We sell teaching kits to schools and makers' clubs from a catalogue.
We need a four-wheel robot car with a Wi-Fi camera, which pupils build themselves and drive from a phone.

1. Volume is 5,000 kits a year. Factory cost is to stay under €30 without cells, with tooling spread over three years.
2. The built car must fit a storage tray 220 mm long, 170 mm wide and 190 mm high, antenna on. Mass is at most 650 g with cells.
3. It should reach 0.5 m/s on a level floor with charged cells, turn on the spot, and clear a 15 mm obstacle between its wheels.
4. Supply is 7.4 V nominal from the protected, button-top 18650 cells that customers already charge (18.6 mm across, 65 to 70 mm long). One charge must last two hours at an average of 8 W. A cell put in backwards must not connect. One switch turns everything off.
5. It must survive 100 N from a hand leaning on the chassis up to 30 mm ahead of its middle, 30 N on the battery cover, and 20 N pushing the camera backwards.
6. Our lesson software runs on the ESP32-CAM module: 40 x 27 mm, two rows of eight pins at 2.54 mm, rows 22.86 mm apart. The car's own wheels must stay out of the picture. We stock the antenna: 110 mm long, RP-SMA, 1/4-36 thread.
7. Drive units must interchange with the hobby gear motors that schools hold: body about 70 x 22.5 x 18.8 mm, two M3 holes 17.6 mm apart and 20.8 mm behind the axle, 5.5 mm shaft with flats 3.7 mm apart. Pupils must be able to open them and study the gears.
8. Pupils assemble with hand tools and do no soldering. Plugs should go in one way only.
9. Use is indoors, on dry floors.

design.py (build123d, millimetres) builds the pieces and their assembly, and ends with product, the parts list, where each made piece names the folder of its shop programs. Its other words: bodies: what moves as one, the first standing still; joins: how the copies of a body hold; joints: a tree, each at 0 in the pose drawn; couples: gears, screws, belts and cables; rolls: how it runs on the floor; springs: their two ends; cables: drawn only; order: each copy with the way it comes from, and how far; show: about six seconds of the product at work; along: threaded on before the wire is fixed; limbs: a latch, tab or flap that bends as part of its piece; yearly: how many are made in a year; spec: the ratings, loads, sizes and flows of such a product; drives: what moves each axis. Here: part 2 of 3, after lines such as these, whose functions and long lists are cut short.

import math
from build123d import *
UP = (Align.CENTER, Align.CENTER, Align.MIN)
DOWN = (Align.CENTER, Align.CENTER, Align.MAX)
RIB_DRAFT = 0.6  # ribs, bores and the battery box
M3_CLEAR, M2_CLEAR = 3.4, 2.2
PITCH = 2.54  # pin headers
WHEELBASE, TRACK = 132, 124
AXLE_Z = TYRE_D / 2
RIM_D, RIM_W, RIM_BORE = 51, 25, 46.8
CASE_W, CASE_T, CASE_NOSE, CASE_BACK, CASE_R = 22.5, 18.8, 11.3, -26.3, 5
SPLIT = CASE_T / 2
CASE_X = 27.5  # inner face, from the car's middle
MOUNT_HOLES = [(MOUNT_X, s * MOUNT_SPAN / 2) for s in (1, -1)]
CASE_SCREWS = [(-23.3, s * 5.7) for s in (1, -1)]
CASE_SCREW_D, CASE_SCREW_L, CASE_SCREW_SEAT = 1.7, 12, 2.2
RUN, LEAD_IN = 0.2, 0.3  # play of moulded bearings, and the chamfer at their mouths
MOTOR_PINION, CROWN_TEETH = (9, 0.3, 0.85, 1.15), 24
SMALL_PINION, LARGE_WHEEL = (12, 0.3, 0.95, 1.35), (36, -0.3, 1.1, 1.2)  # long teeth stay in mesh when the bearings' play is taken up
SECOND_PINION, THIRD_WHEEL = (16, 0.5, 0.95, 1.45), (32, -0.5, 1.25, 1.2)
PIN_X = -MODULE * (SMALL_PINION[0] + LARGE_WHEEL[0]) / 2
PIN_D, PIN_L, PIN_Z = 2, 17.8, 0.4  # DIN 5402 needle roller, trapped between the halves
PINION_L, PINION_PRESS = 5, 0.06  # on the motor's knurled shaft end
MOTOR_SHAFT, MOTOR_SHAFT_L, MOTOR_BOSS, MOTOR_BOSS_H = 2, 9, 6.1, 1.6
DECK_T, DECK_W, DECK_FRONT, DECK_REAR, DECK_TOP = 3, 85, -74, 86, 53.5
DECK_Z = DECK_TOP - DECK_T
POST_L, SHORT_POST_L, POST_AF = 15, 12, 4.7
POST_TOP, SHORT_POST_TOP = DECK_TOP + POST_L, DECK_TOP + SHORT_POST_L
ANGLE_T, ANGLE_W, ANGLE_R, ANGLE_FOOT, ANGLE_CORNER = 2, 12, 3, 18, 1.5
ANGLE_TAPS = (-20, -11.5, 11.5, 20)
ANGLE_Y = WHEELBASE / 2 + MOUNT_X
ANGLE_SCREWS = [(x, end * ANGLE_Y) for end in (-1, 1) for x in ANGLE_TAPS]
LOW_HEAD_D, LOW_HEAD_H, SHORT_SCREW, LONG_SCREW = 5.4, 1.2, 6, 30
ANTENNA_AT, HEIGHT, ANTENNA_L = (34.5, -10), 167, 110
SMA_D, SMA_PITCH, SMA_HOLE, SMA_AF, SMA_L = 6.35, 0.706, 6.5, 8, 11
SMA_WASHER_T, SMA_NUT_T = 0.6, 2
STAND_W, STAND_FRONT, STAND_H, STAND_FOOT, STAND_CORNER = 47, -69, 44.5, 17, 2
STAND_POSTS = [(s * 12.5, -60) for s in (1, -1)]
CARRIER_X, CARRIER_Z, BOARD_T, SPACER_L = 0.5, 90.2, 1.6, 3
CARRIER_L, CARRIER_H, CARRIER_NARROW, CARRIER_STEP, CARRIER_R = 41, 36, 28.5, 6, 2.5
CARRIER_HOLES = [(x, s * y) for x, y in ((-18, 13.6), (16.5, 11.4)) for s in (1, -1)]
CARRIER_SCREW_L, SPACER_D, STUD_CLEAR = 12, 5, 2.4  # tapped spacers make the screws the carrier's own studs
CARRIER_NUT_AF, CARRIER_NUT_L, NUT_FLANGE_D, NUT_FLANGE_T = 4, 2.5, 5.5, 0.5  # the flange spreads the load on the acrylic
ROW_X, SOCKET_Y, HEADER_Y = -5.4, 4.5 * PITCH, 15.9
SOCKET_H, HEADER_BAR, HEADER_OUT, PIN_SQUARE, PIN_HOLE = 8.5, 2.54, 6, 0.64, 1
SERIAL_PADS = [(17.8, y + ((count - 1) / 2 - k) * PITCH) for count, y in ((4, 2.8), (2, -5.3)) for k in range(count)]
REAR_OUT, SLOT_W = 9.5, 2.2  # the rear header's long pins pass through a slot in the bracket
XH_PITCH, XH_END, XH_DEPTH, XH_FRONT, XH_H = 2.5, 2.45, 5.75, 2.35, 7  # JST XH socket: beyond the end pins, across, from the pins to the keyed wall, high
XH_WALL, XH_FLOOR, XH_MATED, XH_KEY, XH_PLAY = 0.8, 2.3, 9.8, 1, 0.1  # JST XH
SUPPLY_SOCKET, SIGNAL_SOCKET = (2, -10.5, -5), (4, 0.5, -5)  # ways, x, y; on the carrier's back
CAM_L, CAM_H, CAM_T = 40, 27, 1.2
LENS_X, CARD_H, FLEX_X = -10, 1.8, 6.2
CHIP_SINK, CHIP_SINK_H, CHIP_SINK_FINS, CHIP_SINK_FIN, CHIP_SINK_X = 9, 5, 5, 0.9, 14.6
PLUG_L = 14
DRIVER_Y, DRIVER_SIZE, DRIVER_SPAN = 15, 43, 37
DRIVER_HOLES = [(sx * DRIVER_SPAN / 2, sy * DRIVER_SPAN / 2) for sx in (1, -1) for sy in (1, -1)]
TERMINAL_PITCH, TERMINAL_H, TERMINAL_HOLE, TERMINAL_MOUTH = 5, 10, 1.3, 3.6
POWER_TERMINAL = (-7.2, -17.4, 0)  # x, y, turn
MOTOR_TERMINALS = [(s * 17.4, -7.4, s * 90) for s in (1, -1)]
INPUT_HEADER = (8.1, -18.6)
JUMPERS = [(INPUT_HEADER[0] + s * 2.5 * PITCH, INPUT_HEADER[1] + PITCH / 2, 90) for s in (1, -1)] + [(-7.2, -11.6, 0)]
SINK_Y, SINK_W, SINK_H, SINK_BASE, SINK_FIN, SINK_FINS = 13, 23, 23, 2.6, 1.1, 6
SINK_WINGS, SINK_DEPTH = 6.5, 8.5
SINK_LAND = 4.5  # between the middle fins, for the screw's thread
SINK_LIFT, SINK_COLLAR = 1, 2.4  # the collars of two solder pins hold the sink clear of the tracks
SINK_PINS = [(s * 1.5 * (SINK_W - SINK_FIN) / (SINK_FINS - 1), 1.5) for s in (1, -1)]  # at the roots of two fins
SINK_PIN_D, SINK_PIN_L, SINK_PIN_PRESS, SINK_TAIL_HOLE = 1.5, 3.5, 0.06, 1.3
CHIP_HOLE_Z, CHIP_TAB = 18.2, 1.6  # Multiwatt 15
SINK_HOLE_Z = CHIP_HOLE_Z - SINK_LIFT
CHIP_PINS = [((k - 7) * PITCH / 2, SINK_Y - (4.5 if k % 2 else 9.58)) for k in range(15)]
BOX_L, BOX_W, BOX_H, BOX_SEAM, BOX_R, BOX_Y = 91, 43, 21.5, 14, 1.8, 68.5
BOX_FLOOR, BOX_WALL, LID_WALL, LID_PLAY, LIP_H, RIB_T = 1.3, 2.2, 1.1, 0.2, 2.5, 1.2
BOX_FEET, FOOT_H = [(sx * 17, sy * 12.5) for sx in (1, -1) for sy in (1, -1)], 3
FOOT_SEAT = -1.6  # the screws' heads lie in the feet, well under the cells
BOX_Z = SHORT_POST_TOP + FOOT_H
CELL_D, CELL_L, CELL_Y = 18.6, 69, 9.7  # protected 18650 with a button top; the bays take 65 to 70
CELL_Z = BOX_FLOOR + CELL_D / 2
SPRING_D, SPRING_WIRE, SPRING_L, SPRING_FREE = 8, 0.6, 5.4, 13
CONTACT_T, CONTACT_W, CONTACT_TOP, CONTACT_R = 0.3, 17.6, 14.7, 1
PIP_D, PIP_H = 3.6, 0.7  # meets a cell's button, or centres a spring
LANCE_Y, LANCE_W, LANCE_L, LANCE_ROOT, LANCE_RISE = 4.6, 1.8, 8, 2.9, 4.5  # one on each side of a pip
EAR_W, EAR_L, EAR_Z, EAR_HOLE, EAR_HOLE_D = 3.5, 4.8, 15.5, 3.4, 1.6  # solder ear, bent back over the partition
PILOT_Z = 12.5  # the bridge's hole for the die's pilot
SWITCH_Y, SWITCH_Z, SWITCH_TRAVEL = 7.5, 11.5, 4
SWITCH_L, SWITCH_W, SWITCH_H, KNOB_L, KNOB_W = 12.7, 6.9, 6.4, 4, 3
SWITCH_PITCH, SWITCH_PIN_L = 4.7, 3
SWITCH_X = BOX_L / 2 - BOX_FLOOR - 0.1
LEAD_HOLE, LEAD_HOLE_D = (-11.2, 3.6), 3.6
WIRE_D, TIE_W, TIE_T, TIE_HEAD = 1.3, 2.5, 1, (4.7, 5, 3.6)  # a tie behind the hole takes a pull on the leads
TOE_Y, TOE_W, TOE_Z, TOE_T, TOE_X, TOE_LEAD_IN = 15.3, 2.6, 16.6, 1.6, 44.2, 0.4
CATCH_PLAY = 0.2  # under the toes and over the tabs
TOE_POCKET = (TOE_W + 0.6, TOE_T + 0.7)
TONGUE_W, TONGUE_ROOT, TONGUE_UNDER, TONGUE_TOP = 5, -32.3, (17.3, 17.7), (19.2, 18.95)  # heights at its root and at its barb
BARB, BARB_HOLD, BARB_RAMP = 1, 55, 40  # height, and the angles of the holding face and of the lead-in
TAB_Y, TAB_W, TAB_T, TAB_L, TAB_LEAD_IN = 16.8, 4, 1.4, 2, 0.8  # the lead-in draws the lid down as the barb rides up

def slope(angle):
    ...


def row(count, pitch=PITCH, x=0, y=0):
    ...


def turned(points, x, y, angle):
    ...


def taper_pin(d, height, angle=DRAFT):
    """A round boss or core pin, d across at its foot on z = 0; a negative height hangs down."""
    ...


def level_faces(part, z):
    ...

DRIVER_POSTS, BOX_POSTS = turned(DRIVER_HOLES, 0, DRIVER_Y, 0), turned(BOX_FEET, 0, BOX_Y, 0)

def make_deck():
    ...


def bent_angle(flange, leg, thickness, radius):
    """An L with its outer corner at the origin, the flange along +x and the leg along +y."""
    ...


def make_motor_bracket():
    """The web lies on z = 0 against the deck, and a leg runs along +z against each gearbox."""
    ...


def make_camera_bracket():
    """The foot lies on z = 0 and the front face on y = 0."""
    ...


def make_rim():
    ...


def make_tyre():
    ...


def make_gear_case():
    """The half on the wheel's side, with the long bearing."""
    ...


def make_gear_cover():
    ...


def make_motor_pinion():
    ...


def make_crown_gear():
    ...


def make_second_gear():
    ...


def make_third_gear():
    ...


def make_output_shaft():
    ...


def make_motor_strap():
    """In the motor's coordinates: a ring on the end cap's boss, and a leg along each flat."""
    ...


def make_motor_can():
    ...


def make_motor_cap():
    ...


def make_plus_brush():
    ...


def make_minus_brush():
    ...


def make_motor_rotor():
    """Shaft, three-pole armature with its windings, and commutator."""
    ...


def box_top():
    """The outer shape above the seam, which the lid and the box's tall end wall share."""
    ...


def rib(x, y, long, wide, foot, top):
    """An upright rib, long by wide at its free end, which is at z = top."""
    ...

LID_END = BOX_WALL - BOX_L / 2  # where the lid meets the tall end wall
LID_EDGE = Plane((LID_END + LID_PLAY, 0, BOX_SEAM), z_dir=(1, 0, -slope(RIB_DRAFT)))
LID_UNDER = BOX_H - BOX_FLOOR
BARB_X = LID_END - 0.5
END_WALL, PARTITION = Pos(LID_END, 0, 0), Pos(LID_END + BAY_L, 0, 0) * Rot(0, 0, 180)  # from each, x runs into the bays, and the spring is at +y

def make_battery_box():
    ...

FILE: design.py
def make_battery_lid():
    under, barb = TONGUE_UNDER[1], BARB_X - 0.15
    heel = barb - BARB / slope(BARB_HOLD)
    tip = heel - 0.15 - (BARB + 0.1) / slope(BARB_RAMP)
    with BuildPart() as lid:
        add(box_top())
        with BuildSketch(Plane.XY.offset(BOX_SEAM)):
            with Locations((-5, 0)):
                RectangleRounded(BOX_L + 10 - 2 * LID_WALL, BOX_W - 2 * LID_WALL, BOX_R - LID_WALL)
        extrude(amount=LID_UNDER - BOX_SEAM, taper=RIB_DRAFT, mode=Mode.SUBTRACT)
        split(bisect_by=LID_EDGE)
        fillet(level_faces(lid, LID_UNDER).edges().sort_by(Axis.X)[1:], LID_WALL / 2)
        for s in (1, -1):  # pads with pockets for the box's toes, and tabs for its end wall
            add(rib(TOE_X - 0.2, s * TOE_Y, 1.8, TOE_POCKET[0] + 2.4, LID_UNDER, TOE_Z - 1.4))
            with Locations((TOE_X - 0.9, s * TOE_Y, TOE_Z - CATCH_PLAY)):
                Box(2, *TOE_POCKET, align=UP, mode=Mode.SUBTRACT)
            with BuildSketch(Plane.XZ.offset(s * TAB_Y)) as tab:
                with Locations((LID_END - TAB_L, LID_UNDER)):
                    Rectangle(TAB_L + 3, TAB_T, align=(Align.MIN, Align.MAX))
                chamfer(tab.vertices().sort_by_distance((LID_END - TAB_L, LID_UNDER))[0], TAB_LEAD_IN)
            extrude(amount=TAB_W / 2, both=True)
        with BuildSketch(Plane.XZ):  # sprung tongue, tapered toward its barb
            Polygon((TONGUE_ROOT, LID_UNDER), (TONGUE_ROOT, TONGUE_TOP[0]), (tip, TONGUE_TOP[1]), (tip, under + 0.1), (heel - 0.15, under - BARB), (heel, under - BARB),
                    (barb, under), (TONGUE_ROOT, TONGUE_UNDER[0]), (TONGUE_ROOT + 1.8, TONGUE_UNDER[0]), (TONGUE_ROOT + 2.1, LID_UNDER), align=None)
        extrude(amount=TONGUE_W / 2, both=True)
        with BuildSketch(Plane.XY.offset(BOX_H)):  # thumb grip
            for k, long in enumerate((6, 4, 2)):
                with Locations((-36.5 + 1.6 * k, 0)):
                    Rectangle(0.8, long)
        extrude(amount=-0.25, mode=Mode.SUBTRACT)
    return lid.part


def contact_plate(poles):
    """A plate with its back on x = 0. At each pole it has a pip, and two lances that snap under the wall's ledges."""
    lances = [(CONTACT_T / 2, y + s * LANCE_Y, LANCE_ROOT) for y in poles for s in (1, -1)]
    with BuildPart() as plate:
        with BuildSketch(Plane.YZ):
            with Locations((0, BOX_FLOOR)):
                RectangleRounded(CONTACT_W + 2 * max(poles), CONTACT_TOP - BOX_FLOOR, CONTACT_R, align=(Align.CENTER, Align.MIN))
        extrude(amount=CONTACT_T)
        for x, mode in ((CONTACT_T, Mode.ADD), (0, Mode.SUBTRACT)):
            with Locations(*[Plane((x, y, CELL_Z), z_dir=(1, 0, 0)) for y in poles]):
                add(taper_pin(PIP_D + 2 * PIP_H, PIP_H, 45), mode=mode)
        with Locations(*lances):
            Box(CONTACT_T, LANCE_W, LANCE_L, align=UP, mode=Mode.SUBTRACT)
            with Locations(Rot(0, -LANCE_RISE, 0) * Pos(0, 0, -0.1)):
                Box(CONTACT_T, LANCE_W - 0.1, LANCE_L + 0.1, align=UP)
    return plate.part


def make_cell_contact():
    with BuildPart() as contact:
        add(contact_plate([0]))
        corner = Plane((CONTACT_T, 0, EAR_Z + CONTACT_T), (-1, 0, 0), (0, -1, 0))
        extrude(corner * bent_angle(EAR_L + CONTACT_T, EAR_Z + CONTACT_T - CONTACT_TOP, CONTACT_T, CONTACT_T), EAR_W / 2, both=True)
        fillet(contact.edges().filter_by(Axis.Z).group_by(Axis.X)[0], CONTACT_R)
        with Locations((-EAR_HOLE, 0, EAR_Z + CONTACT_T)):
            Hole(EAR_HOLE_D / 2, CONTACT_T)  # the wire is hooked through it, clear of the plastic
    return contact.part


def make_bridge_contact():
    with BuildPart() as bridge:
        add(contact_plate([-CELL_Y, CELL_Y]))
        with Locations(Plane((CONTACT_T, 0, PILOT_Z), z_dir=(1, 0, 0))):
            Hole(EAR_HOLE_D / 2, CONTACT_T)
    return bridge.part


def make_cell_spring():
    with BuildPart() as spring:
        Cylinder(SPRING_D / 2, SPRING_L, align=UP)
        Cylinder(SPRING_D / 2 - SPRING_WIRE, SPRING_L, align=UP, mode=Mode.SUBTRACT)
    return spring.part


def make_cell():
    with BuildPart() as cell:
        Cylinder(CELL_D / 2, CELL_L - 1.2, align=UP)
        chamfer(cell.edges().filter_by(GeomType.CIRCLE), 0.4)
        Cylinder(3.3, CELL_L, align=UP)
    return cell.part


def make_lead_tie():
    """Drawn tight round the two leads, which run along x; its tail is cut off."""
    pair = 2 * WIRE_D + 0.2
    with BuildPart() as tie:
        with BuildSketch(Plane.YZ):
            SlotOverall(pair + 2 * TIE_T, WIRE_D + 2 * TIE_T)
            SlotOverall(pair, WIRE_D, mode=Mode.SUBTRACT)
        extrude(amount=TIE_W / 2, both=True)
        with Locations((0, 0, WIRE_D / 2 + TIE_T - 0.1)):
            Box(*TIE_HEAD, align=UP)
            Box(TIE_W + 0.6, 2 * TIE_T, TIE_HEAD[2], align=UP, mode=Mode.SUBTRACT)
            Box(TIE_W, TIE_T, TIE_HEAD[2], align=UP)
    return tie.part


def make_switch_body():
    """z = 0 is the front face; the knob slides along x."""
    with BuildPart() as body:
        Box(SWITCH_L, SWITCH_W, SWITCH_H, align=DOWN)
        Box(KNOB_L + SWITCH_TRAVEL, KNOB_W + 0.2, 2, mode=Mode.SUBTRACT)
        with Locations(*[(x, y, -SWITCH_H) for x, y in row(3, SWITCH_PITCH)]):
            Box(1.2, 0.4, SWITCH_PIN_L, align=DOWN)
    return body.part


def make_switch_knob():
    with BuildPart() as knob:
        with Locations((SWITCH_TRAVEL / 2, 0, -0.95)):
            Box(KNOB_L, KNOB_W, 4.95, align=UP)
        with Locations(*[(x, y, 4) for x, y in row(3, 1, SWITCH_TRAVEL / 2)]):
            Box(0.4, KNOB_W, 0.5, mode=Mode.SUBTRACT)
    return knob.part


# ---------------------------------------------------------------- boards and heat sinks

def terminal_pins(poles, place):
    return turned(row(poles, TERMINAL_PITCH), *place)


def make_driver_board():
    with BuildPart() as board:
        with BuildSketch():
            RectangleRounded(DRIVER_SIZE, DRIVER_SIZE, 1)
            with Locations(*DRIVER_HOLES):
                Circle(3.2 / 2, mode=Mode.SUBTRACT)
            with Locations(*terminal_pins(3, POWER_TERMINAL), *[p for t in MOTOR_TERMINALS for p in terminal_pins(2, t)]):
                Circle(TERMINAL_HOLE / 2, mode=Mode.SUBTRACT)
            with Locations(*CHIP_PINS, *row(4, PITCH, *INPUT_HEADER), *[p for j in JUMPERS for p in turned(row(2), *j)]):
                Circle(PIN_HOLE / 2, mode=Mode.SUBTRACT)
            with Locations(*turned(SINK_PINS, 0, SINK_Y, 0)):
                Circle(SINK_TAIL_HOLE / 2, mode=Mode.SUBTRACT)
        extrude(amount=BOARD_T)
    return board.part


def carrier_outline():
    with BuildSketch() as outline:
        Rectangle(CARRIER_L, CARRIER_NARROW)
        with Locations((-CARRIER_L / 2, 0)):
            Rectangle(CARRIER_L / 2 + CARRIER_STEP, CARRIER_H, align=(Align.MIN, Align.CENTER))
        fillet([v for v in outline.vertices() if abs(v.X - CARRIER_STEP) < 0.1 and abs(v.Y) < CARRIER_H / 2 - 1], 1)
        fillet([v for v in outline.vertices() if abs(v.Y) > CARRIER_H / 2 - 0.1 or v.X > CARRIER_L / 2 - 0.1], CARRIER_R)
    return outline.sketch


def make_carrier_board():
    with BuildPart() as board:
        with BuildSketch():
            add(carrier_outline())
            with Locations(*CARRIER_HOLES):
                Circle(M2_CLEAR / 2, mode=Mode.SUBTRACT)
            with Locations(*SERIAL_PADS, *xh_holes(*SUPPLY_SOCKET), *xh_holes(*SIGNAL_SOCKET), *[p for y in (-SOCKET_Y, SOCKET_Y, HEADER_Y) for p in row(8, PITCH, ROW_X, y)]):
                Circle(PIN_HOLE / 2, mode=Mode.SUBTRACT)
        extrude(amount=BOARD_T)
    return board.part


def comb(width, base, depth, fins, fin, land=0):
    """A finned section: its base lies on y = 0, and the fins have round tips and roots."""
    pitch = (width - fin) / (fins - 1)
    with BuildSketch() as section:
        Rectangle(width, base, align=(Align.CENTER, Align.MIN))
        with Locations(*row(fins, pitch)):
            Rectangle(fin, depth, align=(Align.CENTER, Align.MIN))
        if land:
            Rectangle(pitch, land, align=(Align.CENTER, Align.MIN))
        fillet([v for v in section.vertices() if v.Y > base - 0.01], 0.4)
    return section.sketch


def driver_sink_section():
    with BuildSketch() as section:
        add(comb(SINK_W, SINK_BASE, SINK_DEPTH, SINK_FINS, SINK_FIN, SINK_LAND))
        with Locations(*row(2, SINK_W - SINK_FIN)):
            Rectangle(SINK_FIN, SINK_WINGS, align=(Align.CENTER, Align.MAX))
        fillet([v for v in section.vertices() if v.Y < 0.01], 0.4)
    return section.sketch


def make_driver_heat_sink():
    with BuildPart() as sink:
        extrude(driver_sink_section(), SINK_H)
        with Locations(Plane.XZ):
            with Locations((0, SINK_HOLE_Z)):
                Hole(3 / 2, SINK_DEPTH)  # M3
        with Locations(*SINK_PINS):
            Cylinder(SINK_PIN_D / 2, SINK_PIN_L + 0.5, align=UP, mode=Mode.SUBTRACT)
    return sink.part


def make_sink_pin():
    """z = 0 is the board's top; the knurled end is pressed into the sink."""
    with BuildPart() as pin:
        Cylinder((SINK_PIN_D + SINK_PIN_PRESS) / 2, SINK_LIFT + SINK_PIN_L, align=UP)
        Cylinder(SINK_TAIL_HOLE / 2 - 0.1, 3, align=DOWN)
        chamfer(pin.edges().group_by(Axis.Z)[0] + pin.edges().group_by(Axis.Z)[-1], LEAD_IN)
        Cylinder(SINK_COLLAR / 2, SINK_LIFT, align=UP)
    return pin.part


def camera_sink_section():
    return comb(CHIP_SINK, 1.3, CHIP_SINK_H, CHIP_SINK_FINS, CHIP_SINK_FIN)


def make_camera_heat_sink():
    with BuildPart() as sink:
        extrude(camera_sink_section(), CHIP_SINK)
    return sink.part


def make_bridge_chip():
    """L298N, Multiwatt 15: its moulded body. z = 0 is the board's top."""
    with BuildPart() as chip:
        with Locations((0, SINK_Y - CHIP_TAB, 3.6)):
            Box(20, 3.2, 10.7, align=(Align.CENTER, Align.MAX, Align.MIN))
        chamfer(chip.faces().sort_by(Axis.Y)[0].edges(), 0.4)
    return chip.part


def make_bridge_tab():
    """Its tab and its fifteen legs."""
    with BuildPart() as metal:
        with BuildSketch(Plane.XZ.offset(-SINK_Y)) as tab:
            with Locations((0, 3.6)):
                Rectangle(20, 17.5, align=(Align.CENTER, Align.MIN))
            chamfer(tab.vertices().group_by(Axis.Y)[-1], 1.5)
            with Locations((0, CHIP_HOLE_Z)):
                Circle(1.85, mode=Mode.SUBTRACT)
        extrude(amount=CHIP_TAB)
        for x, y in CHIP_PINS:
            with BuildSketch(Plane.YZ.offset(x)):
                root = SINK_Y - 2.8
                Polygon((y - 0.25, -3), (y + 0.25, -3), (y + 0.25, 2.2), (root + 0.25, 2.2), (root + 0.25, 3.6), (root - 0.25, 3.6), (root - 0.25, 2.7), (y - 0.25, 2.7), align=None)
            extrude(amount=0.35, both=True)
    return metal.part


def terminal_clamp():
    """Cage, screw and pin of one pole of a 5.0 mm screw terminal; the wires come from -y."""
    with BuildPart() as clamp:
        with Locations((0, 0, 1.2)):
            Box(3.8, 4.8, 5.2, align=UP)
            Cylinder(0.55, 5, align=DOWN)
        with Locations((0, -1, TERMINAL_MOUTH)):
            Box(3, 5, 3.2, mode=Mode.SUBTRACT)
        with Locations((0, 0, 6.4)):
            Cylinder(1.7, 2, align=UP)
        with Locations((0, 0, 8.4)):
            Box(4, 0.6, 1.4, mode=Mode.SUBTRACT)
    return clamp.part


def terminal_housing(poles):
    with BuildPart() as housing:
        with BuildSketch(Plane.YZ):
            Polygon((-4, 0), (3.6, 0), (3.6, 6.4), (2.8, TERMINAL_H), (-2.6, TERMINAL_H), (-4, 6.8), align=None)
        extrude(amount=poles * TERMINAL_PITCH / 2, both=True)
        with Locations(*row(poles, TERMINAL_PITCH)):
            with Locations((0, -1, 1.2)):
                Box(3.8, 6.8, 5.2, align=UP, mode=Mode.SUBTRACT)
            with Locations((0, 0, 6)):
                Cylinder(1.8, TERMINAL_H, align=UP, mode=Mode.SUBTRACT)
            Cylinder(0.55, 4, mode=Mode.SUBTRACT)
    return housing.part


def make_power_terminal():
    return terminal_housing(3)


def make_motor_terminal():
    return terminal_housing(2)


def header_pins(count, out=HEADER_OUT):
    """Pins of a 2.54 mm header along x; z = 0 is the board's face."""
    with BuildPart() as pins:
        with Locations(*[(x, y, -3) for x, y in row(count)]):
            Box(PIN_SQUARE, PIN_SQUARE, 3 + HEADER_BAR + out, align=UP)
    return pins.part


def header_bar(count):
    with BuildPart() as bar:
        with BuildSketch():
            with Locations(*row(count)):
                RectangleRounded(PITCH, PITCH - 0.04, 0.4)
                Rectangle(PIN_SQUARE - 0.02, PIN_SQUARE - 0.02, mode=Mode.SUBTRACT)
        extrude(amount=HEADER_BAR)
    return bar.part


def push_on(count, length):
    """A housing that grips square pins from z = 0: a socket strip, a jumper cap or a cable's plug."""
    with BuildPart() as housing:
        Box(count * PITCH - 0.04, PITCH - 0.04, length, align=UP)
        with Locations(*row(count)):
            Box(PIN_SQUARE - 0.02, PIN_SQUARE - 0.02, HEADER_OUT + 0.3, align=UP, mode=Mode.SUBTRACT)
    return housing.part


def cable_plug(count):
    with BuildPart() as plug:
        add(push_on(count, PLUG_L))
        with Locations(*[(x, y, PLUG_L) for x, y in row(count)]):
            Box(1.7, 1.7, 4, align=DOWN, mode=Mode.SUBTRACT)
    return plug.part


def xh_holes(count, x=0, y=0):
    return row(count, XH_PITCH, x, y)


def xh_length(count):
    return (count - 1) * XH_PITCH + 2 * XH_END


def xh_plug_section(count, play=0.0):
    """A JST XH plug with the two keys that let it in one way round only; with play, the socket's mouth."""
    with BuildSketch() as section:
        with Locations((0, XH_FRONT - XH_DEPTH / 2)):
            Rectangle(xh_length(count) - 2 * XH_WALL - XH_PLAY + play, XH_DEPTH - 2 * XH_WALL - XH_PLAY + play)
        with Locations(*[(x, XH_FRONT) for x, _ in row(2, (count - 1) * XH_PITCH)]):
            Rectangle(XH_KEY + play, 2 * XH_WALL, align=(Align.CENTER, Align.MAX))
    return section.sketch


def xh_socket(count):
    """z = 0 is the board's face."""
    with BuildPart() as socket:
        with Locations((0, XH_FRONT - XH_DEPTH / 2)):
            Box(xh_length(count), XH_DEPTH, XH_H, align=UP)
        extrude(Plane.XY.offset(XH_FLOOR) * xh_plug_section(count, XH_PLAY), XH_H, mode=Mode.SUBTRACT)
        with Locations(*xh_holes(count)):
            Box(PIN_SQUARE - 0.02, PIN_SQUARE - 0.02, XH_FLOOR, align=UP, mode=Mode.SUBTRACT)
    return socket.part


def xh_pins(count):
    with BuildPart() as pins:
        with Locations(*[(x, y, -3.4) for x, y in xh_holes(count)]):
            Box(PIN_SQUARE, PIN_SQUARE, 3.4 + XH_H - 1, align=UP)
    return pins.part


def xh_plug(count):
    with BuildPart() as plug:
        extrude(Plane.XY.offset(XH_FLOOR) * xh_plug_section(count), XH_MATED - XH_FLOOR)
        chamfer(plug.edges().group_by(Axis.Z)[0], LEAD_IN)
        with Locations((0, XH_FRONT - XH_DEPTH / 2, XH_MATED)):
            Box(xh_length(count) - XH_PLAY, XH_DEPTH - 2 * XH_WALL - XH_PLAY, 0.8, align=DOWN)  # finger grip
        with Locations(*xh_holes(count)):
            Box(PIN_SQUARE - 0.02, PIN_SQUARE - 0.02, XH_H - 0.7, align=UP, mode=Mode.SUBTRACT)
            with Locations((0, 0, XH_MATED)):
                Box(1.7, 1.7, 3, align=DOWN, mode=Mode.SUBTRACT)
    return plug.part


def make_socket_strip():
    return push_on(8, SOCKET_H)


def make_socket_tails():
    with BuildPart() as tails:
        with Locations(*[(x, y, SOCKET_H) for x, y in row(8)]):
            Box(PIN_SQUARE, PIN_SQUARE, 3, align=UP)
    return tails.part


# ---------------------------------------------------------------- ESP32-CAM, bought whole; z = 0 is its board's front face

CAM_PINS = [p for s in (1, -1) for p in row(8, PITCH, ROW_X, s * SOCKET_Y)]
ANTENNA_SOCKET = (15, -1)
CAMERA_Z = CARD_H + 0.2


def make_camera_board():
    with BuildPart() as board:
        with BuildSketch():
            RectangleRounded(CAM_L, CAM_H, 2)
        extrude(amount=-CAM_T)
        with Locations(*[(ROW_X, s * SOCKET_Y, -CAM_T) for s in (1, -1)]):
            Box(8 * PITCH, PITCH, HEADER_BAR, align=DOWN)
        with Locations(*CAM_PINS):
            Box(PIN_SQUARE, PIN_SQUARE, 10, mode=Mode.SUBTRACT)
        with Locations((CHIP_SINK_X, 0)):
            Box(7, 15, 0.8, align=UP)  # memory and regulator, under the sinks
        with Locations((FLEX_X - 2.2, 0)):
            Box(1.4, 15.6, 1.7, align=UP)  # latch of the flex connector
        with Locations((2.5, 0, -CAM_T)):
            Box(34.8, 18, 0.8, align=DOWN)  # radio module
    return board.part


def make_camera_metal():
    """Pins with their solder, card slot, small parts, and the radio's shield and coaxial socket."""
    with BuildPart() as metal:
        with Locations(*CAM_PINS):
            Cone(0.95, 0.35, 1.1, align=UP)
            Box(PIN_SQUARE, PIN_SQUARE, CAM_T + HEADER_BAR + HEADER_OUT, align=DOWN)
        with Locations((-12.2, 0)):
            Box(14.8, 14.8, CARD_H, align=UP)
        with Locations((-19.6, 0, CARD_H / 2)):
            Box(8, 11.4, 0.9, mode=Mode.SUBTRACT)
        with Locations(*[(x, y) for x in (-2.6, -0.6, 1.4) for y in (8.4, 6.2)], (-1, -5.6), (1, -7.6), (6.4, 11.8)):
            Box(1, 1.6, 0.6, align=UP)
        with Locations((-3.5, 0, -CAM_T - 0.8)):
            Box(17.6, 15.8, 2.4, align=DOWN)
        with Locations((*ANTENNA_SOCKET, -CAM_T - 0.8)):
            Cylinder(1.3, 2.2, align=DOWN)
    return metal.part


def make_camera_connector():
    """The flex connector and the flash lamp."""
    with BuildPart() as white:
        with Locations((FLEX_X, 0)):
            Box(3, 17, 2, align=UP)
        with Locations((9.6, 11.2)):
            Box(3.2, 3.2, 0.6, align=UP)
            Cylinder(1.3, 0.8, align=UP)
    return white.part


def make_camera_flex():
    with BuildPart() as flex:
        with Locations((LENS_X - 4, 0, CARD_H)):
            Box(FLEX_X - 2.9 - LENS_X + 4, 6.2, CAMERA_Z - CARD_H, align=(Align.MIN, Align.CENTER, Align.MIN))
        with Locations((FLEX_X - 2.9, 0, 1.2)):
            Box(0.2, 6.2, CARD_H - 1.2, align=(Align.MAX, Align.CENTER, Align.MIN))
    return flex.part


def make_camera_body():
    with BuildPart() as camera:
        with BuildSketch(Plane.XY.offset(CAMERA_Z)):
            with Locations((LENS_X, 0)):
                RectangleRounded(8.5, 8.5, 0.8)
        extrude(amount=2.4)
        with Locations((LENS_X, 0, CAMERA_Z)):
            Cylinder(4, 4.2, align=UP)
            Cylinder(3.5, 6, align=UP)
        with Locations((LENS_X, 0, CAMERA_Z + 6)):
            Cylinder(1.3, 0.6, align=DOWN, mode=Mode.SUBTRACT)
            with PolarLocations(3.5, 4, 45):
                Box(1, 1.2, 1.6, mode=Mode.SUBTRACT)  # notches for focusing
    return camera.part


def make_camera_lens():
    with BuildPart() as lens:
        with Locations((LENS_X, 0, CAMERA_Z + 5.4)):
            Cylinder(1.3, 0.5, align=UP)
    return lens.part


# ---------------------------------------------------------------- antenna and fasteners, bought

SMA_GRIP = SMA_L - (HEIGHT - ANTENNA_L - DECK_Z)


def make_antenna():
    top = ANTENNA_L
    with BuildPart() as antenna:
        with BuildSketch(Plane.XZ):
            with BuildLine():
                Polyline((0, top), (0, SMA_GRIP + 0.5), (SMA_D / 2, SMA_GRIP + 0.5), (SMA_D / 2, 0), (4.2, 0), (4.6, 0.4), (4.6, 7.6), (4.3, 7.7), (4.3, 8), (4.6, 8.1),
                         (4.6, 21.4), (4.3, 21.5), (4.3, 21.8), (4.65, 21.9), (4.65, 41.5), (4.55, 42), (4, 56), (3.7, top - 13.5),
                         (3.3, top - 13.3), (3.3, top - 12.5), (3.9, top - 12.2), (3.9, top - 3.9))
                RadiusArc((3.9, top - 3.9), (0, top), -3.9)
            make_face()
        revolve(axis=Axis.Z)
        with PolarLocations(4.6, 24):
            Box(0.6, 0.5, 7, align=UP, mode=Mode.SUBTRACT)  # grip
    return antenna.part


def hexagon(across, height, bevel):
    with BuildPart() as prism:
        Cylinder(across / 2 / math.cos(math.radians(30)) + 0.02, height, align=UP)
        chamfer(prism.edges().filter_by(GeomType.CIRCLE), bevel)
        with BuildSketch():
            RegularPolygon(across / 2, 6, major_radius=False)
        extrude(amount=height, mode=Mode.INTERSECT)
    return prism.part


def nut(d, across, height):
    with BuildPart() as body:
        add(hexagon(across, height, 0.07 * across))
        Cylinder(d / 2, height, align=UP, mode=Mode.SUBTRACT)
    return body.part


def ring(d, bore, height):
    with BuildPart() as body:
        Cylinder(d / 2, height, align=UP)
        Cylinder(bore / 2, height, align=UP, mode=Mode.SUBTRACT)
    return body.part


def make_antenna_jack():
    with BuildPart() as jack:
        with Locations((0, 0, -2)):
            add(hexagon(SMA_AF, 2, 0.5))
        Cylinder(SMA_D / 2, SMA_L, align=UP)
        Cylinder(1.6, 4.5, align=DOWN)  # crimp barrel
    return jack.part


def make_carrier_nut():
    with BuildPart() as body:
        add(nut(2, CARRIER_NUT_AF, CARRIER_NUT_L))
        add(ring(NUT_FLANGE_D, 2, NUT_FLANGE_T))
    return body.part


def make_standoff():
    return nut(3, POST_AF, POST_L)


def screw(d, length, head_d, head_h, dome, point=0.12):
    """A screw with a cross recess; z = 0 is under the head."""
    with BuildPart() as body:
        Cylinder(head_d / 2, head_h, align=UP)
        fillet(body.edges().group_by(Axis.Z)[-1], dome)
        Cylinder(d / 2, length, align=DOWN)
        chamfer(body.edges().group_by(Axis.Z)[0], point * d)
        for angle in (0, 90):
            with BuildSketch(Plane.XZ.rotated((0, 0, angle))):
                Polygon((-0.15 * d, head_h - 0.45 * d), (0.15 * d, head_h - 0.45 * d), (0.5 * d, head_h), (-0.5 * d, head_h), align=None)
            extrude(amount=0.11 * d, both=True, mode=Mode.SUBTRACT)
    return body.part


def make_gear_pin():
    with BuildPart() as pin:
        Cylinder(PIN_D / 2, PIN_L, align=UP)
        chamfer(pin.edges().filter_by(GeomType.CIRCLE), 0.2)
    return pin.part


# ---------------------------------------------------------------- places

DRIVES = [("front left", 1, -1, 14), ("front right", -1, -1, 0), ("rear left", 1, 1, 2), ("rear right", -1, 1, 0)]
GEAR_RATIOS = [-LARGE_WHEEL[0] / SMALL_PINION[0], -THIRD_WHEEL[0] / SECOND_PINION[0], -LARGE_WHEEL[0] / SMALL_PINION[0], -CROWN_TEETH / MOTOR_PINION[0]]


def gear_turns(output):
    """The turns of third gear, second gear, crown and rotor that put each tooth in a gap."""
    third = 180 / SMALL_PINION[0] + GEAR_RATIOS[0] * output
    second = 180 / SECOND_PINION[0] + GEAR_RATIOS[1] * third
    crown = 180 / SMALL_PINION[0] + GEAR_RATIOS[2] * second
    return third, second, crown, 270 - 180 / MOTOR_PINION[0] + GEAR_RATIOS[3] * crown


FLIP = Rot(180, 0, 0)
GEARBOXES = [Plane((side * (CASE_X + CASE_T), end * WHEELBASE / 2, AXLE_Z), (0, end, 0), (-side, 0, 0)).location for _, side, end, _ in DRIVES]
MOTORS = [g * Plane((CASE_BACK, 0, SPLIT), (0, 1, 0), (1, 0, 0)).location for g in GEARBOXES]
SHAFTS = [g * Rot(0, 0, drive[3]) for g, drive in zip(GEARBOXES, DRIVES)]
WHEELS = [s * Pos(0, 0, CASE_X + CASE_T - (TRACK - RIM_W) / 2) * FLIP for s in SHAFTS]
TURNS = [gear_turns(drive[3]) for drive in DRIVES]
ROTORS = [m * Rot(0, 0, t[3]) for m, t in zip(MOTORS, TURNS)]
ANGLES = [Pos(0, end * ANGLE_Y, DECK_Z) * FLIP for end in (-1, 1)]
DRIVER = Pos(0, DRIVER_Y, POST_TOP)
DRIVER_TOP = DRIVER * Pos(0, 0, BOARD_T)
CARRIER = Plane((CARRIER_X, STAND_FRONT - SPACER_L, CARRIER_Z), (1, 0, 0), (0, -1, 0)).location
SOCKETS = [CARRIER * Pos(ROW_X, s * SOCKET_Y, BOARD_T + SOCKET_H) * FLIP for s in (1, -1)]
REAR_HEADER = CARRIER * Pos(ROW_X, HEADER_Y, 0) * FLIP
SUPPLY_PLUG, CARRIER_PLUG = [CARRIER * Pos(x, y, 0) * FLIP for _, x, y in (SUPPLY_SOCKET, SIGNAL_SOCKET)]
CAMERA = CARRIER * Pos(0, 0, BOARD_T + SOCKET_H + HEADER_BAR + CAM_T)
BOX = Pos(0, BOX_Y, BOX_Z)
SWITCH = BOX * Plane((SWITCH_X, SWITCH_Y, SWITCH_Z), (0, 1, 0), (1, 0, 0)).location
SPRINGS = [BOX * wall * Pos(CONTACT_T, CELL_Y, CELL_Z) * Rot(0, 90, 0) for wall in (END_WALL, PARTITION)]
CELL_CONTACTS = [BOX * PARTITION * Pos(0, s * CELL_Y, 0) for s in (-1, 1)]  # plus, minus


def on_driver(x, y, turn=0):
    return DRIVER_TOP * Pos(x, y, 0) * Rot(0, 0, turn)


DRIVER_PLUG = on_driver(*INPUT_HEADER) * Pos(0, 0, HEADER_BAR)

if __name__ == "__main__":
    rim, tyre, bracket = make_rim(), make_tyre(), make_motor_bracket()
    case, cover, pin, strap = make_gear_case(), make_gear_cover(), make_gear_pin(), make_motor_strap()
    pinion, crown, second, third, output = make_motor_pinion(), make_crown_gear(), make_second_gear(), make_third_gear(), make_output_shaft()
    can, cap, plus_brush, minus_brush, rotor = make_motor_can(), make_motor_cap(), make_plus_brush(), make_minus_brush(), make_motor_rotor()
    standoff, short_standoff, low_screw = make_standoff(), nut(3, POST_AF, SHORT_POST_L), screw(3, SHORT_SCREW, LOW_HEAD_D, LOW_HEAD_H, 0.6)
    long_screw, m3_nut = screw(3, LONG_SCREW, 5.6, 2.4, 1.3), nut(3, 5.5, 2.4)
    case_screw = screw(CASE_SCREW_D, CASE_SCREW_L, 3.2, 1.4, 0.6, 0.4)

    m2_screw, m2_nut, spacer = screw(2, CARRIER_SCREW_L, 4, 1.6, 0.9), make_carrier_nut(), ring(SPACER_D, 2, SPACER_L)
    motor_terminal, clamp = make_motor_terminal(), terminal_clamp()
    socket, tails, camera_sink = make_socket_strip(), make_socket_tails(), make_camera_heat_sink()
    bar_2, pins_2, jumper, sink_pin = header_bar(2), header_pins(2), push_on(2, 6.8), make_sink_pin()
    contact, spring, cell = make_cell_contact(), make_cell_spring(), make_cell()
    assembly = Compound(children=[
        Pos(0, 0, DECK_Z) * make_deck(),  # Deck-1
        *[a * bracket for a in ANGLES],  # Motor bracket
        *[g * case for g in GEARBOXES],  # Gear case
        *[g * Pos(0, 0, CASE_T) * FLIP * cover for g in GEARBOXES],  # Gear cover
        *[g * Pos(PIN_X, 0, PIN_Z) * pin for g in GEARBOXES],  # Gear pin
        *[g * Pos(x, y, CASE_SCREW_SEAT) * FLIP * case_screw for g in GEARBOXES for x, y in CASE_SCREWS],  # Case screw
        *[s * output for s in SHAFTS],  # Output shaft
        *[g * Pos(PIN_X, 0, 0) * Rot(0, 0, t[0]) * third for g, t in zip(GEARBOXES, TURNS)],  # Third gear
        *[g * Rot(0, 0, t[1]) * second for g, t in zip(GEARBOXES, TURNS)],  # Second gear
        *[g * Pos(PIN_X, 0, 0) * Rot(0, 0, t[2]) * crown for g, t in zip(GEARBOXES, TURNS)],  # Crown gear
        *[r * Pos(0, 0, MOTOR_SHAFT_L - PINION_L) * pinion for r in ROTORS],  # Motor pinion
        *[r * rotor for r in ROTORS],  # Motor rotor
        *[m * can for m in MOTORS],  # Motor can
        *[m * cap for m in MOTORS],  # Motor cap
        *[m * plus_brush for m in MOTORS],  # Plus brush
        *[m * minus_brush for m in MOTORS],  # Minus brush
        *[m * strap for m in MOTORS],  # Motor strap
        *[g * Pos(x, y, 0) * FLIP * long_screw for g in GEARBOXES for x, y in MOUNT_HOLES],  # Motor screw
        *[g * Pos(x, y, CASE_T + ANGLE_T) * m3_nut for g in GEARBOXES for x, y in MOUNT_HOLES],  # Motor nut
        *[Pos(x, y, DECK_TOP) * low_screw for x, y in ANGLE_SCREWS],  # Bracket screw
        *[w * rim for w in WHEELS],  # Rim
        *[w * Pos(0, 0, RIM_W / 2) * tyre for w in WHEELS],  # Tyre
        *[Pos(x, y, DECK_TOP) * standoff for x, y in DRIVER_POSTS],  # Standoff
        *[Pos(x, y, DECK_TOP) * short_standoff for x, y in STAND_POSTS],  # Camera standoff
        *[Pos(x, y, DECK_TOP) * short_standoff for x, y in BOX_POSTS],  # Box standoff
        *[Pos(x, y, DECK_Z) * FLIP * low_screw for x, y in STAND_POSTS + DRIVER_POSTS + BOX_POSTS],  # Deck screw
        Pos(*ANTENNA_AT, DECK_Z) * make_antenna_jack(),  # Antenna jack-1
        Pos(*ANTENNA_AT, DECK_TOP) * ring(10, SMA_HOLE, SMA_WASHER_T),  # Antenna washer-1
        Pos(*ANTENNA_AT, DECK_TOP + SMA_WASHER_T) * nut(SMA_D, SMA_AF, SMA_NUT_T),  # Antenna nut-1
        Pos(*ANTENNA_AT, HEIGHT - ANTENNA_L) * make_antenna(),  # Antenna-1
        DRIVER * make_driver_board(),  # Driver board-1
        DRIVER_TOP * make_bridge_chip(),  # Bridge chip-1
        DRIVER_TOP * make_bridge_tab(),  # Bridge tab-1
        on_driver(0, SINK_Y) * Pos(0, 0, SINK_LIFT) * make_driver_heat_sink(),  # Driver heat sink-1
        *[on_driver(x, SINK_Y + y) * sink_pin for x, y in SINK_PINS],  # Sink pin
        on_driver(0, SINK_Y - CHIP_TAB) * Pos(0, 0, CHIP_HOLE_Z) * Rot(90, 0, 0) * low_screw,  # Sink screw-1
        on_driver(*POWER_TERMINAL) * make_power_terminal(),  # Power terminal-1
        *[on_driver(*POWER_TERMINAL) * Pos(x, y) * clamp for x, y in row(3, TERMINAL_PITCH)],  # Power clamp
        *[on_driver(*t) * motor_terminal for t in MOTOR_TERMINALS],  # Motor terminal
        *[on_driver(*t) * Pos(x, y) * clamp for t in MOTOR_TERMINALS for x, y in row(2, TERMINAL_PITCH)],  # Output clamp
        on_driver(*INPUT_HEADER) * header_bar(4),  # Input header-1
        on_driver(*INPUT_HEADER) * header_pins(4),  # Input pins-1
        *[on_driver(*j) * bar_2 for j in JUMPERS],  # Jumper header
        *[on_driver(*j) * pins_2 for j in JUMPERS],  # Jumper pins
        *[on_driver(*j) * Pos(0, 0, HEADER_BAR) * jumper for j in JUMPERS],  # Jumper cap
        *[on_driver(x, y) * low_screw for x, y in DRIVER_HOLES],  # Driver screw
        Pos(0, STAND_FRONT, SHORT_POST_TOP) * make_camera_bracket(),  # Camera bracket-1
        *[Pos(x, y, SHORT_POST_TOP + DECK_T) * low_screw for x, y in STAND_POSTS],  # Camera screw
        CARRIER * make_carrier_board(),  # Carrier board-1
        *[s * socket for s in SOCKETS],  # Socket strip
        *[s * tails for s in SOCKETS],  # Socket tails
        REAR_HEADER * header_bar(8),  # Rear header-1
        REAR_HEADER * header_pins(8, REAR_OUT),  # Rear pins-1
        SUPPLY_PLUG * xh_socket(2),  # Supply socket-1
        SUPPLY_PLUG * xh_pins(2),  # Supply pins-1
        CARRIER_PLUG * xh_socket(4),  # Signal socket-1
        CARRIER_PLUG * xh_pins(4),  # Signal pins-1
        *[CARRIER * Pos(x, y, -SPACER_L) * spacer for x, y in CARRIER_HOLES],  # Carrier spacer
        *[CARRIER * Pos(x, y, BOARD_T) * m2_screw for x, y in CARRIER_HOLES],  # Carrier screw
        *[CARRIER * Pos(x, y, -SPACER_L - DECK_T) * FLIP * m2_nut for x, y in CARRIER_HOLES],  # Carrier nut
        CAMERA * make_camera_board(),  # Camera board-1
        CAMERA * make_camera_metal(),  # Camera metal-1
        CAMERA * make_camera_connector(),  # Camera connector-1
        CAMERA * make_camera_flex(),  # Camera flex-1
        CAMERA * make_camera_body(),  # Camera body-1
        CAMERA * make_camera_lens(),  # Camera lens-1
        *[CAMERA * Pos(CHIP_SINK_X, y, 0.8) * Rot(90, 0, 0) * camera_sink for y in (CHIP_SINK + 0.1, -0.1)],  # Camera heat sink
        DRIVER_PLUG * cable_plug(4),  # Signal plug-1
        CARRIER_PLUG * xh_plug(4),  # Carrier plug-1
        SUPPLY_PLUG * xh_plug(2),  # Supply plug-1
        BOX * make_battery_box(),  # Battery box-1
        BOX * make_battery_lid(),  # Battery lid-1
        *[BOX * Pos(x, y, FOOT_SEAT) * low_screw for x, y in BOX_FEET],  # Box screw
        BOX * END_WALL * make_bridge_contact(),  # Bridge contact-1
        *[c * contact for c in CELL_CONTACTS],  # Cell contact
        *[s * spring for s in SPRINGS],  # Cell spring
        *[s * Pos(0, 0, SPRING_L) * cell for s in SPRINGS],  # Cell
        BOX * Pos(SWITCH_X - TIE_HEAD[0] / 2, *LEAD_HOLE) * make_lead_tie(),  # Lead tie-1
        SWITCH * make_switch_body(),  # Switch body-1
        SWITCH * make_switch_knob(),  # Switch knob-1
    ])


# ---------------------------------------------------------------- product

def made(folder, material, finish, **more):
    return {"folder": folder, "material": material, "finish": finish, **more}


def bought(name, material, finish, grams, **more):
    return {"bought": name, "material": material, "finish": finish, "grams": grams, **more}


def thread(male, d, pitch, start, end):
    return {"male": male, "d": d, "pitch": pitch, "from": list(start), "to": list(end)}


def locking_screw(head, d, pitch, length, grams):
    """The motors shake the car and liquid lockers craze its plastics, so the machine screws have a nylon patch."""
    return bought(f"{head} screw M{d} x {length}, cross recess, nickel plated, with a locking patch", "steel", "nickel", grams, threads=[thread(True, d, pitch, (0, 0, 0), (0, 0, -length))])


def brass_standoff(d, pitch, length, across, grams):
    return bought(f"hexagon standoff M{d} x {length}, tapped through, {across} across flats, brass", "brass", "brass", grams, threads=[thread(False, d, pitch, (0, 0, 0), (0, 0, length))])


def copies(name, count, first=1):
    return [f"{name}-{first + k}" for k in range(count)]


def spot(place, x=0, y=0, z=0):
    return tuple((place * Pos(x, y, z)).position)


def put(names, way=None, travel=None):
    step = {"put": [names] if isinstance(names, str) else names}
    return {**step, "from": list(way), "travel": travel} if way else step


MOTOR = "small brushed DC motor 130, 6 V, 10000 rpm, 1 A stalled, knurled shaft end"
CAM = "ESP32-CAM Wi-Fi module with OV2640 camera, 5 V 1.2 W"
CHIP = "L298N dual H-bridge, Multiwatt 15, 2 A a channel"
JACK = "RP-SMA bulkhead jack 1/4-36 on a U.FL lead"
SLIDE = "slide switch SPDT, 12.7 x 6.9, 4 mm travel, lever 4, 5 A at 30 V DC"
BLOCK = "KF301 screw terminal, {} ways at 5.0 mm, 300 V, 10 A"
HEADER = "breakaway pin strip, {} pins at 2.54 mm, straight, standing out {} mm, 3 A"
HEADERS = [("Input", 4, HEADER_OUT), ("Jumper", 2, HEADER_OUT), ("Rear", 8, REAR_OUT)]
XH_SOCKET, XH_PLUG = "JST XH keyed socket B{}B-XH-A, 2.5 mm pitch, 3 A", "JST XH keyed crimp plug XHP-{}, 2.5 mm pitch, on its lead"
SOCKET = "female socket strip, 8 ways at 2.54 mm, 8.5 mm high, 3 A"
LOW_SCREW = locking_screw("low pan head", 3, 0.5, SHORT_SCREW, 0.5)
YELLOW, BLACK, WHITE = "#f7d408 plastic", "#1c1c1e plastic", "#f2f0ea plastic"

PIECES = {
    "Deck": made("deck", "acrylic", "#0c0c0e gloss plastic"),
    "Camera bracket": made("camera_bracket", "acrylic", "#0c0c0e gloss plastic"),
    "Motor bracket": made("motor_bracket", "structural steel S355", "black paint", threads=[thread(False, 3, 0.5, (x, 0, 0), (x, 0, ANGLE_T)) for x in ANGLE_TAPS]),
    "Rim": made("rim", "ABS", YELLOW),
    "Tyre": made("tyre", "rubber NR", "#2a2a2c rubber"),
    "Gear case": made("gear_case", "ABS", YELLOW),
    "Gear cover": made("gear_cover", "ABS", YELLOW),
    "Motor pinion": made("motor_pinion", "PA6", WHITE),
    "Crown gear": made("crown_gear", "acetal (POM)", WHITE),
    "Second gear": made("second_gear", "PA6", WHITE),
    "Third gear": made("third_gear", "acetal (POM)", WHITE),
    "Output shaft": made("output_shaft", "acetal (POM)", WHITE),
    "Motor strap": made("motor_strap", "TPU", "clear", flexible=True),
    "Battery box": made("battery_box", "ABS", "#2b2b2d plastic"),
    "Battery lid": made("battery_lid", "ABS", "#2b2b2d plastic"),
    "Cell contact": made("cell_contact", "brass C260", "nickel"),
    "Bridge contact": made("bridge_contact", "brass C260", "nickel"),
    "Cell spring": made("cell_spring", "spring steel", "nickel"),
    "Driver board": made("driver_board", "FR4", "red"),
    "Carrier board": made("carrier_board", "FR4", "black"),
    "Driver heat sink": made("driver_heat_sink", "aluminium 6063-T6", "black anodised", threads=[thread(False, 3, 0.5, (0, 0, SINK_HOLE_Z), (0, SINK_LAND, SINK_HOLE_Z))]),
    "Camera heat sink": made("camera_heat_sink", "aluminium 6063-T6", "aluminium"),
    "Motor can": bought(MOTOR, "steel", "zinc steel", 9.5),
    "Motor cap": bought(MOTOR, "nylon", BLACK, 1.1),
    **{name: bought(MOTOR, "phosphor bronze", "brass", 0.08) for name in ("Plus brush", "Minus brush")},
    "Motor rotor": bought(MOTOR, "steel", "steel", 6),
    "Gear pin": bought(f"needle roller {PIN_D} x {PIN_L}, hardened and ground", "steel", "steel", 0.44),
    "Case screw": {"bought": f"TAPPING {CASE_SCREW_D}x{CASE_SCREW_L}"},
    "Motor screw": locking_screw("pan head", 3, 0.5, LONG_SCREW, 1.9),
    "Motor nut": {"bought": "ISO4032 M3"},
    "Carrier screw": locking_screw("pan head", 2, 0.4, CARRIER_SCREW_L, 0.3),
    "Carrier nut": bought(f"flange nut M2, plain flange {NUT_FLANGE_D}, nickel plated", "steel", "nickel", 0.25, threads=[thread(False, 2, 0.4, (0, 0, 0), (0, 0, CARRIER_NUT_L))]),
    "Carrier spacer": bought(f"round spacer M2 x {SPACER_L}, tapped through, outside {SPACER_D}, nylon", "nylon", BLACK, 0.06, threads=[thread(False, 2, 0.4, (0, 0, 0), (0, 0, SPACER_L))]),
    **{name: LOW_SCREW for name in ("Bracket screw", "Deck screw", "Driver screw", "Sink screw", "Camera screw", "Box screw")},
    "Standoff": brass_standoff(3, 0.5, POST_L, POST_AF, 1.6),
    **{name: brass_standoff(3, 0.5, SHORT_POST_L, POST_AF, 1.3) for name in ("Camera standoff", "Box standoff")},
    "Sink pin": bought(f"knurled solder pin {SINK_PIN_D} with a collar, for heat sinks, tinned brass", "brass", "tin", 0.11),
    "Lead tie": bought("cable tie 2.5 x 100, nylon, 80 N", "pa66", BLACK, 0.1, flexible=True),
    "Antenna": bought("2.4 GHz whip antenna, 110 long, RP-SMA 1/4-36", "TPE", "#2e2e30 plastic", 8, threads=[thread(False, SMA_D, SMA_PITCH, (0, 0, 0), (0, 0, SMA_GRIP + 0.5))]),
    "Antenna jack": bought(JACK, "brass", "gold", 3, threads=[thread(True, SMA_D, SMA_PITCH, (0, 0, SMA_L), (0, 0, 0))]),
    "Antenna washer": bought("SMA lock washer 6.5 x 10, gold plated", "brass", "gold", 0.2),
    "Antenna nut": bought("SMA panel nut 1/4-36, 8 across flats", "brass", "gold", 0.4, threads=[thread(False, SMA_D, SMA_PITCH, (0, 0, 0), (0, 0, SMA_NUT_T))]),
    "Bridge chip": bought(CHIP, "epoxy", BLACK, 1.4),
    "Bridge tab": bought(CHIP, "copper", "tin", 4.8),
    "Power terminal": bought(BLOCK.format(3), "PA66", "#1f7fe0 plastic", 0.8),
    "Power clamp": bought(BLOCK.format(3), "brass", "nickel", 0.65),
    "Motor terminal": bought(BLOCK.format(2), "PA66", "#1f7fe0 plastic", 0.5),
    "Output clamp": bought(BLOCK.format(2), "brass", "nickel", 0.65),
    **{f"{name} header": bought(HEADER.format(n, out), "PBT", BLACK, 0.02 * n) for name, n, out in HEADERS},
    **{f"{name} pins": bought(HEADER.format(n, out), "brass", "tin", 0.04 * n) for name, n, out in HEADERS},
    **{f"{name} socket": bought(XH_SOCKET.format(n), "PA66", WHITE, 0.06 * n + 0.08) for name, n in (("Supply", 2), ("Signal", 4))},
    **{f"{name} pins": bought(XH_SOCKET.format(n), "brass", "tin", 0.03 * n) for name, n in (("Supply", 2), ("Signal", 4))},
    "Jumper cap": bought("jumper cap 2.54 mm", "PBT", BLACK, 0.1),
    "Socket strip": bought(SOCKET, "PBT", BLACK, 0.4),
    "Socket tails": bought(SOCKET, "phosphor bronze", "tin", 0.1),
    "Signal plug": bought("crimp plug 1x4, 2.54 mm pitch, on a jumper lead", "PBT", BLACK, 0.5),
    "Carrier plug": bought(XH_PLUG.format(4), "PA66", WHITE, 0.5),
    "Supply plug": bought(XH_PLUG.format(2), "PA66", WHITE, 0.25),
    "Camera board": bought(CAM, "FR4", "#161618 plastic", 3.8),
    "Camera metal": bought(CAM, "tinned steel", "tin", 3),
    "Camera connector": bought(CAM, "LCP", WHITE, 0.2),
    "Camera flex": bought(CAM, "polyimide", "#e0761c plastic", 0.05),
    "Camera body": bought(CAM, "PC", BLACK, 0.5),
    "Camera lens": bought(CAM, "glass", "#d8309a plastic", 0.01),
    "Cell": bought(f"protected lithium-ion cell 18650, button top, {CELL_D} x {CELL_L}, 3.7 V 2200 mAh, with protection board", "steel", "#2f6fd0 plastic", 44),
    "Switch body": bought(SLIDE, "zinc steel", "zinc steel", 1.5),
    "Switch knob": bought(SLIDE, "pom", BLACK, 0.1),
}

ABOVE, BELOW, AHEAD, BEHIND, LEFT = (0, 0, 1), (0, 0, -1), (0, -1, 0), (0, 1, 0), (1, 0, 0)
bodies, joints, couples, joins, drives, mountings, wheel_groups = {"chassis": ["Deck-1"]}, [], [], [], [], [], []
for n, ((name, side, end, _), gearbox, motor) in enumerate(zip(DRIVES, GEARBOXES, MOTORS), 1):
    inside, outside, middle = (-side, 0, 0), (side, 0, 0), (0, -end, 0)
    train = [(name, f"Output shaft-{n}", spot(gearbox), LEFT), (f"{name} third", f"Third gear-{n}", spot(gearbox, PIN_X), LEFT),
             (f"{name} second", f"Second gear-{n}", spot(gearbox), LEFT), (f"{name} crown", f"Crown gear-{n}", spot(gearbox, PIN_X), LEFT),
             (f"{name} rotor", f"Motor pinion-{n}", spot(motor), (0, -side * end, 0))]
    for joint, gear, at, axis in train:
        bodies[joint] = [gear]
        joints.append({"name": joint, "type": "hinge", "on": "chassis", "moves": joint, "at": at, "axis": axis})
    bodies[name] += [f"Rim-{n}", f"Tyre-{n}"]
    bodies[f"{name} rotor"].append(f"Motor rotor-{n}")
    couples += [{"follows": b[0], "drive": a[0], "ratio": ratio, "between": [b[1], a[1]]} for a, b, ratio in zip(train, train[1:], GEAR_RATIOS)]
    drives.append({"joint": name, "by": [f"Motor can-{n}", f"Motor rotor-{n}"], "rated": 0.02, "peak": 0.08, "speed": 1200, "brake": False})
    joins += [[f"Motor pinion-{n}", f"Motor rotor-{n}", "press"],
              [f"Motor strap-{n}", f"Gear case-{n}", "snap"], [f"Motor strap-{n}", f"Gear cover-{n}", "snap"],
              [f"Rim-{n}", f"Output shaft-{n}", "press"],  # the flats carry the torque, the crushed ribs keep the wheel on
              [f"Tyre-{n}", f"Rim-{n}", "press"]]  # stretched over the rim's band and held by its own tension
    gear_motor = {"group": f"{name} drive", "steps": [
        put(f"Gear case-{n}"),
        *[put(f"{piece}-{n}", inside, 40) for piece in ("Gear pin", "Crown gear", "Second gear", "Third gear", "Output shaft", "Gear cover")],
        put(copies("Case screw", 2, 2 * n - 1), outside, 25),
        {"group": f"{name} motor", "steps": [put([f"{part}-{n}" for part in ("Motor can", "Motor cap", "Plus brush", "Minus brush", "Motor rotor")]), put(f"Motor pinion-{n}", (0, end, 0), 10)]},
        put(f"@{name} motor", middle, 30),
        put(f"Motor strap-{n}", middle, 30)]}
    mountings.append([gear_motor, put(f"@{name} drive", outside, 20), put(copies("Motor screw", 2, 2 * n - 1), outside, 35),
                      {"put": copies("Motor nut", 2, 2 * n - 1), "path": [[-side * 14, 0, 0], [0, 0, -30]]}])
    wheel_groups += [{"group": f"{name} wheel", "steps": [put(f"Rim-{n}"), put(f"Tyre-{n}", outside, 30)]}, put(f"@{name} wheel", outside, 30)]

LATCH_LIFT = 4.8
bodies.update({"lid": ["Battery lid-1"], "knob": ["Switch knob-1"]})
joints += [
    {"name": "lid", "type": "slide", "on": "chassis", "moves": "lid", "at": spot(BOX, z=BOX_H), "axis": LEFT, "range": [0, BOX_L + 5], "comes_out": True,
     "holds_by": ["Battery lid-1", "Battery box-1"],
     "after": {"lid latch": LATCH_LIFT}},  # no finger lifts the tongue: its holding face does, at a push of about 6 N on the lid
    {"name": "power switch", "type": "slide", "on": "chassis", "moves": "knob", "at": spot(SWITCH), "axis": AHEAD, "range": [0, SWITCH_TRAVEL],
     "holds_by": ["Switch knob-1", "Switch body-1"]}]
joins += [
    *[[c, "Driver board-1", "solder"] for c in ("Bridge tab-1", *copies("Power clamp", 3), *copies("Output clamp", 4), "Input pins-1", *copies("Jumper pins", 3), *copies("Sink pin", 2))],
    *[[c, "Driver heat sink-1", "press"] for c in copies("Sink pin", 2)],
    *[[c, "Carrier board-1", "solder"] for c in (*copies("Socket tails", 2), "Rear pins-1", "Supply pins-1", "Signal pins-1")],
    *[[f"Jumper cap-{n}", f"Jumper pins-{n}", "press"] for n in (1, 2, 3)],
    ["Signal plug-1", "Input pins-1", "press"], ["Carrier plug-1", "Signal pins-1", "press"], ["Supply plug-1", "Supply pins-1", "press"],
    *[["Camera metal-1", c, "press"] for c in copies("Socket strip", 2)],
    *[[c, "Camera board-1", "glue"] for c in copies("Camera heat sink", 2)],  # thermal tape, whose thickness is left out
    *[[c, "Battery box-1", "snap"] for c in ("Bridge contact-1", *copies("Cell contact", 2))],  # their lances catch under the ledges
    ["Cell spring-1", "Bridge contact-1", "solder"], ["Cell spring-2", "Cell contact-2", "solder"],
    ["Switch body-1", "Battery box-1", "glue"]]  # the pocket's ribs take the thumb's force; the glue only keeps the switch from lifting

order = [
    put("Deck-1"),
    put(copies("Standoff", 4) + copies("Camera standoff", 2) + copies("Box standoff", 4), ABOVE, 10), put(copies("Deck screw", 10), BELOW, 12),
    put("Antenna jack-1", BELOW, 15), put("Antenna washer-1", ABOVE, 12), put("Antenna nut-1", ABOVE, 12),
    *[step for n, axle in enumerate(("front axle", "rear axle"), 1) for step in (
        {"group": axle, "steps": [put(f"Motor bracket-{n}"), *mountings[2 * n - 2], *mountings[2 * n - 1]]},
        put(f"@{axle}", BELOW, 30), put(copies("Bracket screw", 4, 4 * n - 3), ABOVE, 25))],
    *wheel_groups,
    put("Camera bracket-1", ABOVE, 20), put(copies("Camera screw", 2), ABOVE, 45),
    {"group": "carrier", "steps": [
        put("Carrier board-1"),
        *[put([f"Socket strip-{n}", f"Socket tails-{n}"], AHEAD, 10) for n in (1, 2)], put(["Rear header-1", "Rear pins-1"], BEHIND, 10),
        *[put([f"{name} socket-1", f"{name} pins-1"], BEHIND, 10) for name in ("Supply", "Signal")],
        put(copies("Carrier spacer", 4), BEHIND, 12), put(copies("Carrier screw", 4), AHEAD, 20)]},
    put("@carrier", AHEAD, 20), put(copies("Carrier nut", 4), BEHIND, 8),
    put([f"Camera {part}-1" for part in ("board", "metal", "connector", "flex", "body", "lens")], AHEAD, 15), *[put(c, AHEAD, 10) for c in copies("Camera heat sink", 2)],
    {"group": "driver", "steps": [
        put("Driver board-1"),
        {"group": "bridge", "steps": [put("Driver heat sink-1"), put(copies("Sink pin", 2), BELOW, 8), put(["Bridge chip-1", "Bridge tab-1"], AHEAD, 15), put("Sink screw-1", AHEAD, 15)]},
        put("@bridge", ABOVE, 10),
        put(["Power terminal-1", *copies("Power clamp", 3)], ABOVE, 15), *[put([f"Motor terminal-{n}", *copies("Output clamp", 2, 2 * n - 1)], ABOVE, 15) for n in (1, 2)],
        put(["Input header-1", "Input pins-1"], ABOVE, 15), *[put([f"Jumper header-{n}", f"Jumper pins-{n}"], ABOVE, 15) for n in (1, 2, 3)],
        put(copies("Jumper cap", 3), ABOVE, 15)]},
    put("@driver", ABOVE, 20), put(copies("Driver screw", 4), ABOVE, 20),
    put("Signal plug-1", ABOVE, 12), put("Carrier plug-1", BEHIND, 12), put("Supply plug-1", BEHIND, 12),
    {"group": "battery box", "steps": [
        put("Battery box-1"), put(["Switch body-1", "Switch knob-1"], ABOVE, 20),
        {"group": "bridge contact", "steps": [put("Bridge contact-1"), put("Cell spring-1", LEFT, 8)]}, put("@bridge contact", ABOVE, 25),
        {"group": "minus contact", "steps": [put("Cell contact-2"), put("Cell spring-2", (-1, 0, 0), 8)]}, put("@minus contact", ABOVE, 20),
        put("Cell contact-1", ABOVE, 20), {"put": ["Lead tie-1"], "in_place": "tied"}]},
    put("@battery box", ABOVE, 20), put(copies("Box screw", 4), ABOVE, 25),
    put("Antenna-1", ABOVE, 12), put(copies("Cell", 2), ABOVE, 25), put("Battery lid-1", LEFT, BOX_L + 5)]


def lead(d, colour, points):
    """A wire through these points, heading at each from the one before to the one after."""
    points = [Vector(p) for p in points]
    legs = [(b - a).normalized() for a, b in zip(points, points[1:])]
    ways = [legs[0], *[(a + b).normalized() for a, b in zip(legs, legs[1:])], legs[-1]]
    return {"d": d, "finish": colour, "through": [["chassis", tuple(p), tuple(w)] for p, w in zip(points, ways)]}


def beside(points, shift):
    return [Vector(p) + Vector(shift) for p in points]


def in_box(*points):
    return [spot(BOX, *p) for p in points]


def at_terminal(place, poles, pole, shift=0):
    """Two points of a wire that runs into a terminal."""
    x = row(poles, TERMINAL_PITCH)[pole][0] + shift
    return [spot(on_driver(*place), x, y, TERMINAL_MOUTH) for y in (-4.5, 1.2)]


def in_plug(place, count, k):
    """Two points of a wire that runs into a crimp plug."""
    return [spot(place, row(count)[k][0], 0, PLUG_L + z) for z in (0.5, -3.8)]


def in_xh(place, count, k):
    """Two points of a wire that runs into a keyed plug."""
    return [spot(place, xh_holes(count)[k][0], 0, XH_MATED + z) for z in (2.5, -2.8)]
